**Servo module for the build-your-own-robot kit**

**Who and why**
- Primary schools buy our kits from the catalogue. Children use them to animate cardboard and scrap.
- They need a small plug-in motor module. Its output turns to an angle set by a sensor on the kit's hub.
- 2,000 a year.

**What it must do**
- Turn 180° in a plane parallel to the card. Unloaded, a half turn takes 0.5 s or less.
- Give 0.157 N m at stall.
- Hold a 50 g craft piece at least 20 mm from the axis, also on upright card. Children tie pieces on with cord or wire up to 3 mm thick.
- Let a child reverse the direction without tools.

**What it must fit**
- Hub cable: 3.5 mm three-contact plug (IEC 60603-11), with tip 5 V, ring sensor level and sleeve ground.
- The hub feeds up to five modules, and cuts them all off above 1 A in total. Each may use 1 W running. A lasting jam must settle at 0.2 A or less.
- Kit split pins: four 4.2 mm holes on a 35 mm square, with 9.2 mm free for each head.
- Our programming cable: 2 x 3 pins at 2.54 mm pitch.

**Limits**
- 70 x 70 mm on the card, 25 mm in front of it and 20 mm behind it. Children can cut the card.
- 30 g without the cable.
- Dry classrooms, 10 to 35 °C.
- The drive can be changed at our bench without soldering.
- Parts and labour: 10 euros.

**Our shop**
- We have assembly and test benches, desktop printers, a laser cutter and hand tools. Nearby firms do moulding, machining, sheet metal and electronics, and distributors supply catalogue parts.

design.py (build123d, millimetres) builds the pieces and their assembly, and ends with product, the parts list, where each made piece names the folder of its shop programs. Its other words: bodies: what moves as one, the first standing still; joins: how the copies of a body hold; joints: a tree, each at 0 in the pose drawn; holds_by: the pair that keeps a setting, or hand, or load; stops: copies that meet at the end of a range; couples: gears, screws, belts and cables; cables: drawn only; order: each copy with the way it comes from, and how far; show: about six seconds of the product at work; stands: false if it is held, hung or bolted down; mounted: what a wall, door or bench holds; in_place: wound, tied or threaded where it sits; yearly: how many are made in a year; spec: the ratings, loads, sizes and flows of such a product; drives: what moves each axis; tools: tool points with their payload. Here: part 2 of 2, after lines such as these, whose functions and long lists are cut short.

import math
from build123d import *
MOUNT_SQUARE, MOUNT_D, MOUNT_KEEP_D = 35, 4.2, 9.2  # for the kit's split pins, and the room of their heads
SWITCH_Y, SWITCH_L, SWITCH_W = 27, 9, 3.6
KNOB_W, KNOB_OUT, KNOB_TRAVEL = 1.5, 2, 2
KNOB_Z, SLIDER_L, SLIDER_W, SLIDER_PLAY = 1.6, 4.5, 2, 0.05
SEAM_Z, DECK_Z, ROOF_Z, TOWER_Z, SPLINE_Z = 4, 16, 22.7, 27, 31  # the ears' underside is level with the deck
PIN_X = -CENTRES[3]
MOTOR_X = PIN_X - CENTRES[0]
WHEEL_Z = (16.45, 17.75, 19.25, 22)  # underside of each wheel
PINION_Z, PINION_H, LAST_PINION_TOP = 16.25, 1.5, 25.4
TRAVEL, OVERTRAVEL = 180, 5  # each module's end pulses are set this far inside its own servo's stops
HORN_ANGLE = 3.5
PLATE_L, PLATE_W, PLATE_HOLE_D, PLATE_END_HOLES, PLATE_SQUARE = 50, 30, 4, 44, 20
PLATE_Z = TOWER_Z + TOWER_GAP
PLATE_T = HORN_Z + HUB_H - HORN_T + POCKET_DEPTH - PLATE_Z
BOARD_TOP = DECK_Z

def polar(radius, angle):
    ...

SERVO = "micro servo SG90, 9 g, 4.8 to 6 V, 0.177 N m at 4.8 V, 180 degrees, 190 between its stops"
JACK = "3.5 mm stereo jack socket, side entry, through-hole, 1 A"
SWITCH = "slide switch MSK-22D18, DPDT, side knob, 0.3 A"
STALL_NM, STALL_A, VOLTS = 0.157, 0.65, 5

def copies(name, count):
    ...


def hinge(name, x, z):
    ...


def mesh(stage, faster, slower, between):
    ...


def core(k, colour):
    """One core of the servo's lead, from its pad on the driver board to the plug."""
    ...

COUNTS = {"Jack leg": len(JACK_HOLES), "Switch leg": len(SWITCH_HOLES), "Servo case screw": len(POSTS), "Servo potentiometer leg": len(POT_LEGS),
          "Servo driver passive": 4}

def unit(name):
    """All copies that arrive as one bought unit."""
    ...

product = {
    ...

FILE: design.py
    "joins": [
        *[[leg, "Board-1", "solder"] for name in ("Jack leg", "Switch leg") for leg in copies(name, COUNTS[name])],
        ["Lead socket-1", "Board-1", "solder"],
        ["Lead plug-1", "Lead socket-1", "press"],  # the contacts' spring grip holds it, and it pulls out by hand
        *[[pool, "Board-1", "glue"] for pool in ("Circuit coating-1", "Diode coating-1")],  # the resin sticks as it cures, with no adhesive
        ["Lead tape-1", "Servo middle case-1", "glue"],
        # The horn is roughened and degreased. Epoxy laps its hub and the arms' sides in shear, and rises from the bed through its holes; the walls carry the torque
        ["Cross horn-1", "Oval plate-1", "glue"],
    ],
    "joints": [
        {**hinge("plate", 0, TOWER_Z), "range": [-TRAVEL / 2, TRAVEL / 2]},  # the controller's; the output gear's lug meets the cover OVERTRAVEL further on
        hinge("third gear", PIN_X, WHEEL_Z[2]),
        hinge("second gear", 0, WHEEL_Z[1]),
        hinge("first gear", PIN_X, WHEEL_Z[0]),
        hinge("rotor", MOTOR_X, PINION_Z),
        {"name": "reverse", "type": "slide", "on": "base", "moves": "knob", "at": [-KNOB_TRAVEL / 2, SWITCH_Y, BOARD_TOP + KNOB_Z], "axis": [1, 0, 0],
         "range": [0, KNOB_TRAVEL], "holds_by": ["Switch knob-1", "Switch body-1"]},  # the switch's own detent, which is not drawn
    ],
    "stops": [{"joint": "reverse", "at": end, "between": ["Switch knob-1", "Switch body-1"]} for end in (0, KNOB_TRAVEL)],
    "couples": [
        mesh(3, "third gear", "plate", ["Servo third gear-1", "Servo output gear-1"]),
        mesh(2, "second gear", "third gear", ["Servo second gear-1", "Servo third gear-1"]),
        mesh(1, "first gear", "second gear", ["Servo first gear-1", "Servo second gear-1"]),
        mesh(0, "rotor", "first gear", ["Servo pinion-1", "Servo first gear-1"]),
    ],
    "drives": [{"joint": "plate", "by": ["Servo motor-1", "Servo motor shaft-1"], "rated": round(STALL_NM / 3, 3), "peak": STALL_NM, "speed": 450, "brake": False}],
    "tools": [{"on": "Oval plate-1", "at": [*polar(PLATE_END_HOLES / 2, HORN_ANGLE), PLATE_Z + PLATE_T], "payload_kg": 0.05}],
    # Rail: 5 V, 1 A at most, from the kit's hub through the jack (tip 5 V, ring signal, sleeve ground); the hub cuts it when all its modules together draw more.
    # Controller U1: 5 V, under 5 mA; it reads the ring's signal and sends direct and mirrored pulses, of which the slide switch picks one.
    # It spreads a half turn over 0.4 s, so the plate turns at 450 degrees a second; the servo alone reaches 600, as when the switch is thrown.
    # Servo rail: the same 5 V behind the resettable fuse F1, which holds 0.25 A and trips by 0.5 A: a lasting stall falls to about 0.12 A.
    # Motor: 0.2 A running, 0.65 A stalled on the full 5 V, from the bridge on the servo's driver board, to which its tags are soldered.
    # Potentiometer: on three legs in the same board. The lead feeds that board: orange pulses, red 5 V, brown ground.
    # There is no brake, fan or stop button: pulling the plug stops the drive.
    "cables": [core(0, "#f08a1c"), core(1, "#d3261e"), core(2, "#5a3420")],
    "order": [
        {"put": ["Board-1"]},
        {"put": unit(JACK), "from": [0, 0, 1], "travel": 10},
        {"put": unit(SWITCH), "from": [0, 0, 1], "travel": 10},
        {"put": ["Lead socket-1"], "from": [0, 0, 1], "travel": 10},
        {"put": ["Circuit coating-1", "Diode coating-1"], "in_place": "poured"},
        {"put": unit(SERVO), "from": [0, 0, 1], "travel": 25},  # straight down; the lead lies along the case and passes in the bay, and its plug stays above the board
        {"put": copies("Ear screw", 2), "from": [0, 0, 1], "travel": 20},
        {"put": copies("Ear nut", 2), "from": [0, 0, -1], "travel": 15},  # the screws locate them; a gripper or pliers hold each by the flats that face +y and -y while its screw is turned
        {"put": ["Lead plug-1"], "from": [-1, 0, 0], "travel": 4},  # then the servo's stops are measured, and U1 is loaded with its own end pulses
        {"put": ["Lead tape-1"], "from": [0, 1, 0], "travel": 10},
        {"group": "plate with horn", "steps": [{"put": ["Oval plate-1"]}, {"put": ["Cross horn-1"], "from": [0, 0, 1], "travel": 10}]},
        {"put": ["@plate with horn"], "from": [0, 0, 1], "travel": 10},
        {"put": ["Horn screw-1"], "from": [0, 0, 1], "travel": 10},
    ],
    "show": [
        {"move": {"plate": TRAVEL / 2}, "seconds": 1},
        {"move": {"plate": -TRAVEL / 2}, "seconds": 1.6},
        {"move": {"reverse": KNOB_TRAVEL}, "seconds": 0.5},
        {"move": {"plate": TRAVEL / 2}, "seconds": 1.4},
        {"move": {"plate": 0}, "seconds": 1},
        {"move": {"reverse": 0}, "seconds": 0.5},
    ],
    "stands": False,  # in use it is pinned; lying loose it rests on the servo's base
    # The child cuts one plain hole of 35 x 15 in the cardboard and pushes the servo's rear through it, with the nuts and the taped lead.
    # The board then lies flat on the card, and split pins hold it there.
    "mounted": ["Board-1"],
    "spec": {
        "size": [None, None, 35],
        "grams": 23,
        "volts": VOLTS,
        "watts": 1,  # running; about 3 at stall, until the fuse trips
        "mates": [["Board-1", f"holes {MOUNT_SQUARE}"]],
        "loads": [{"joint": "plate", "newton_metres": STALL_NM}],
    },
}
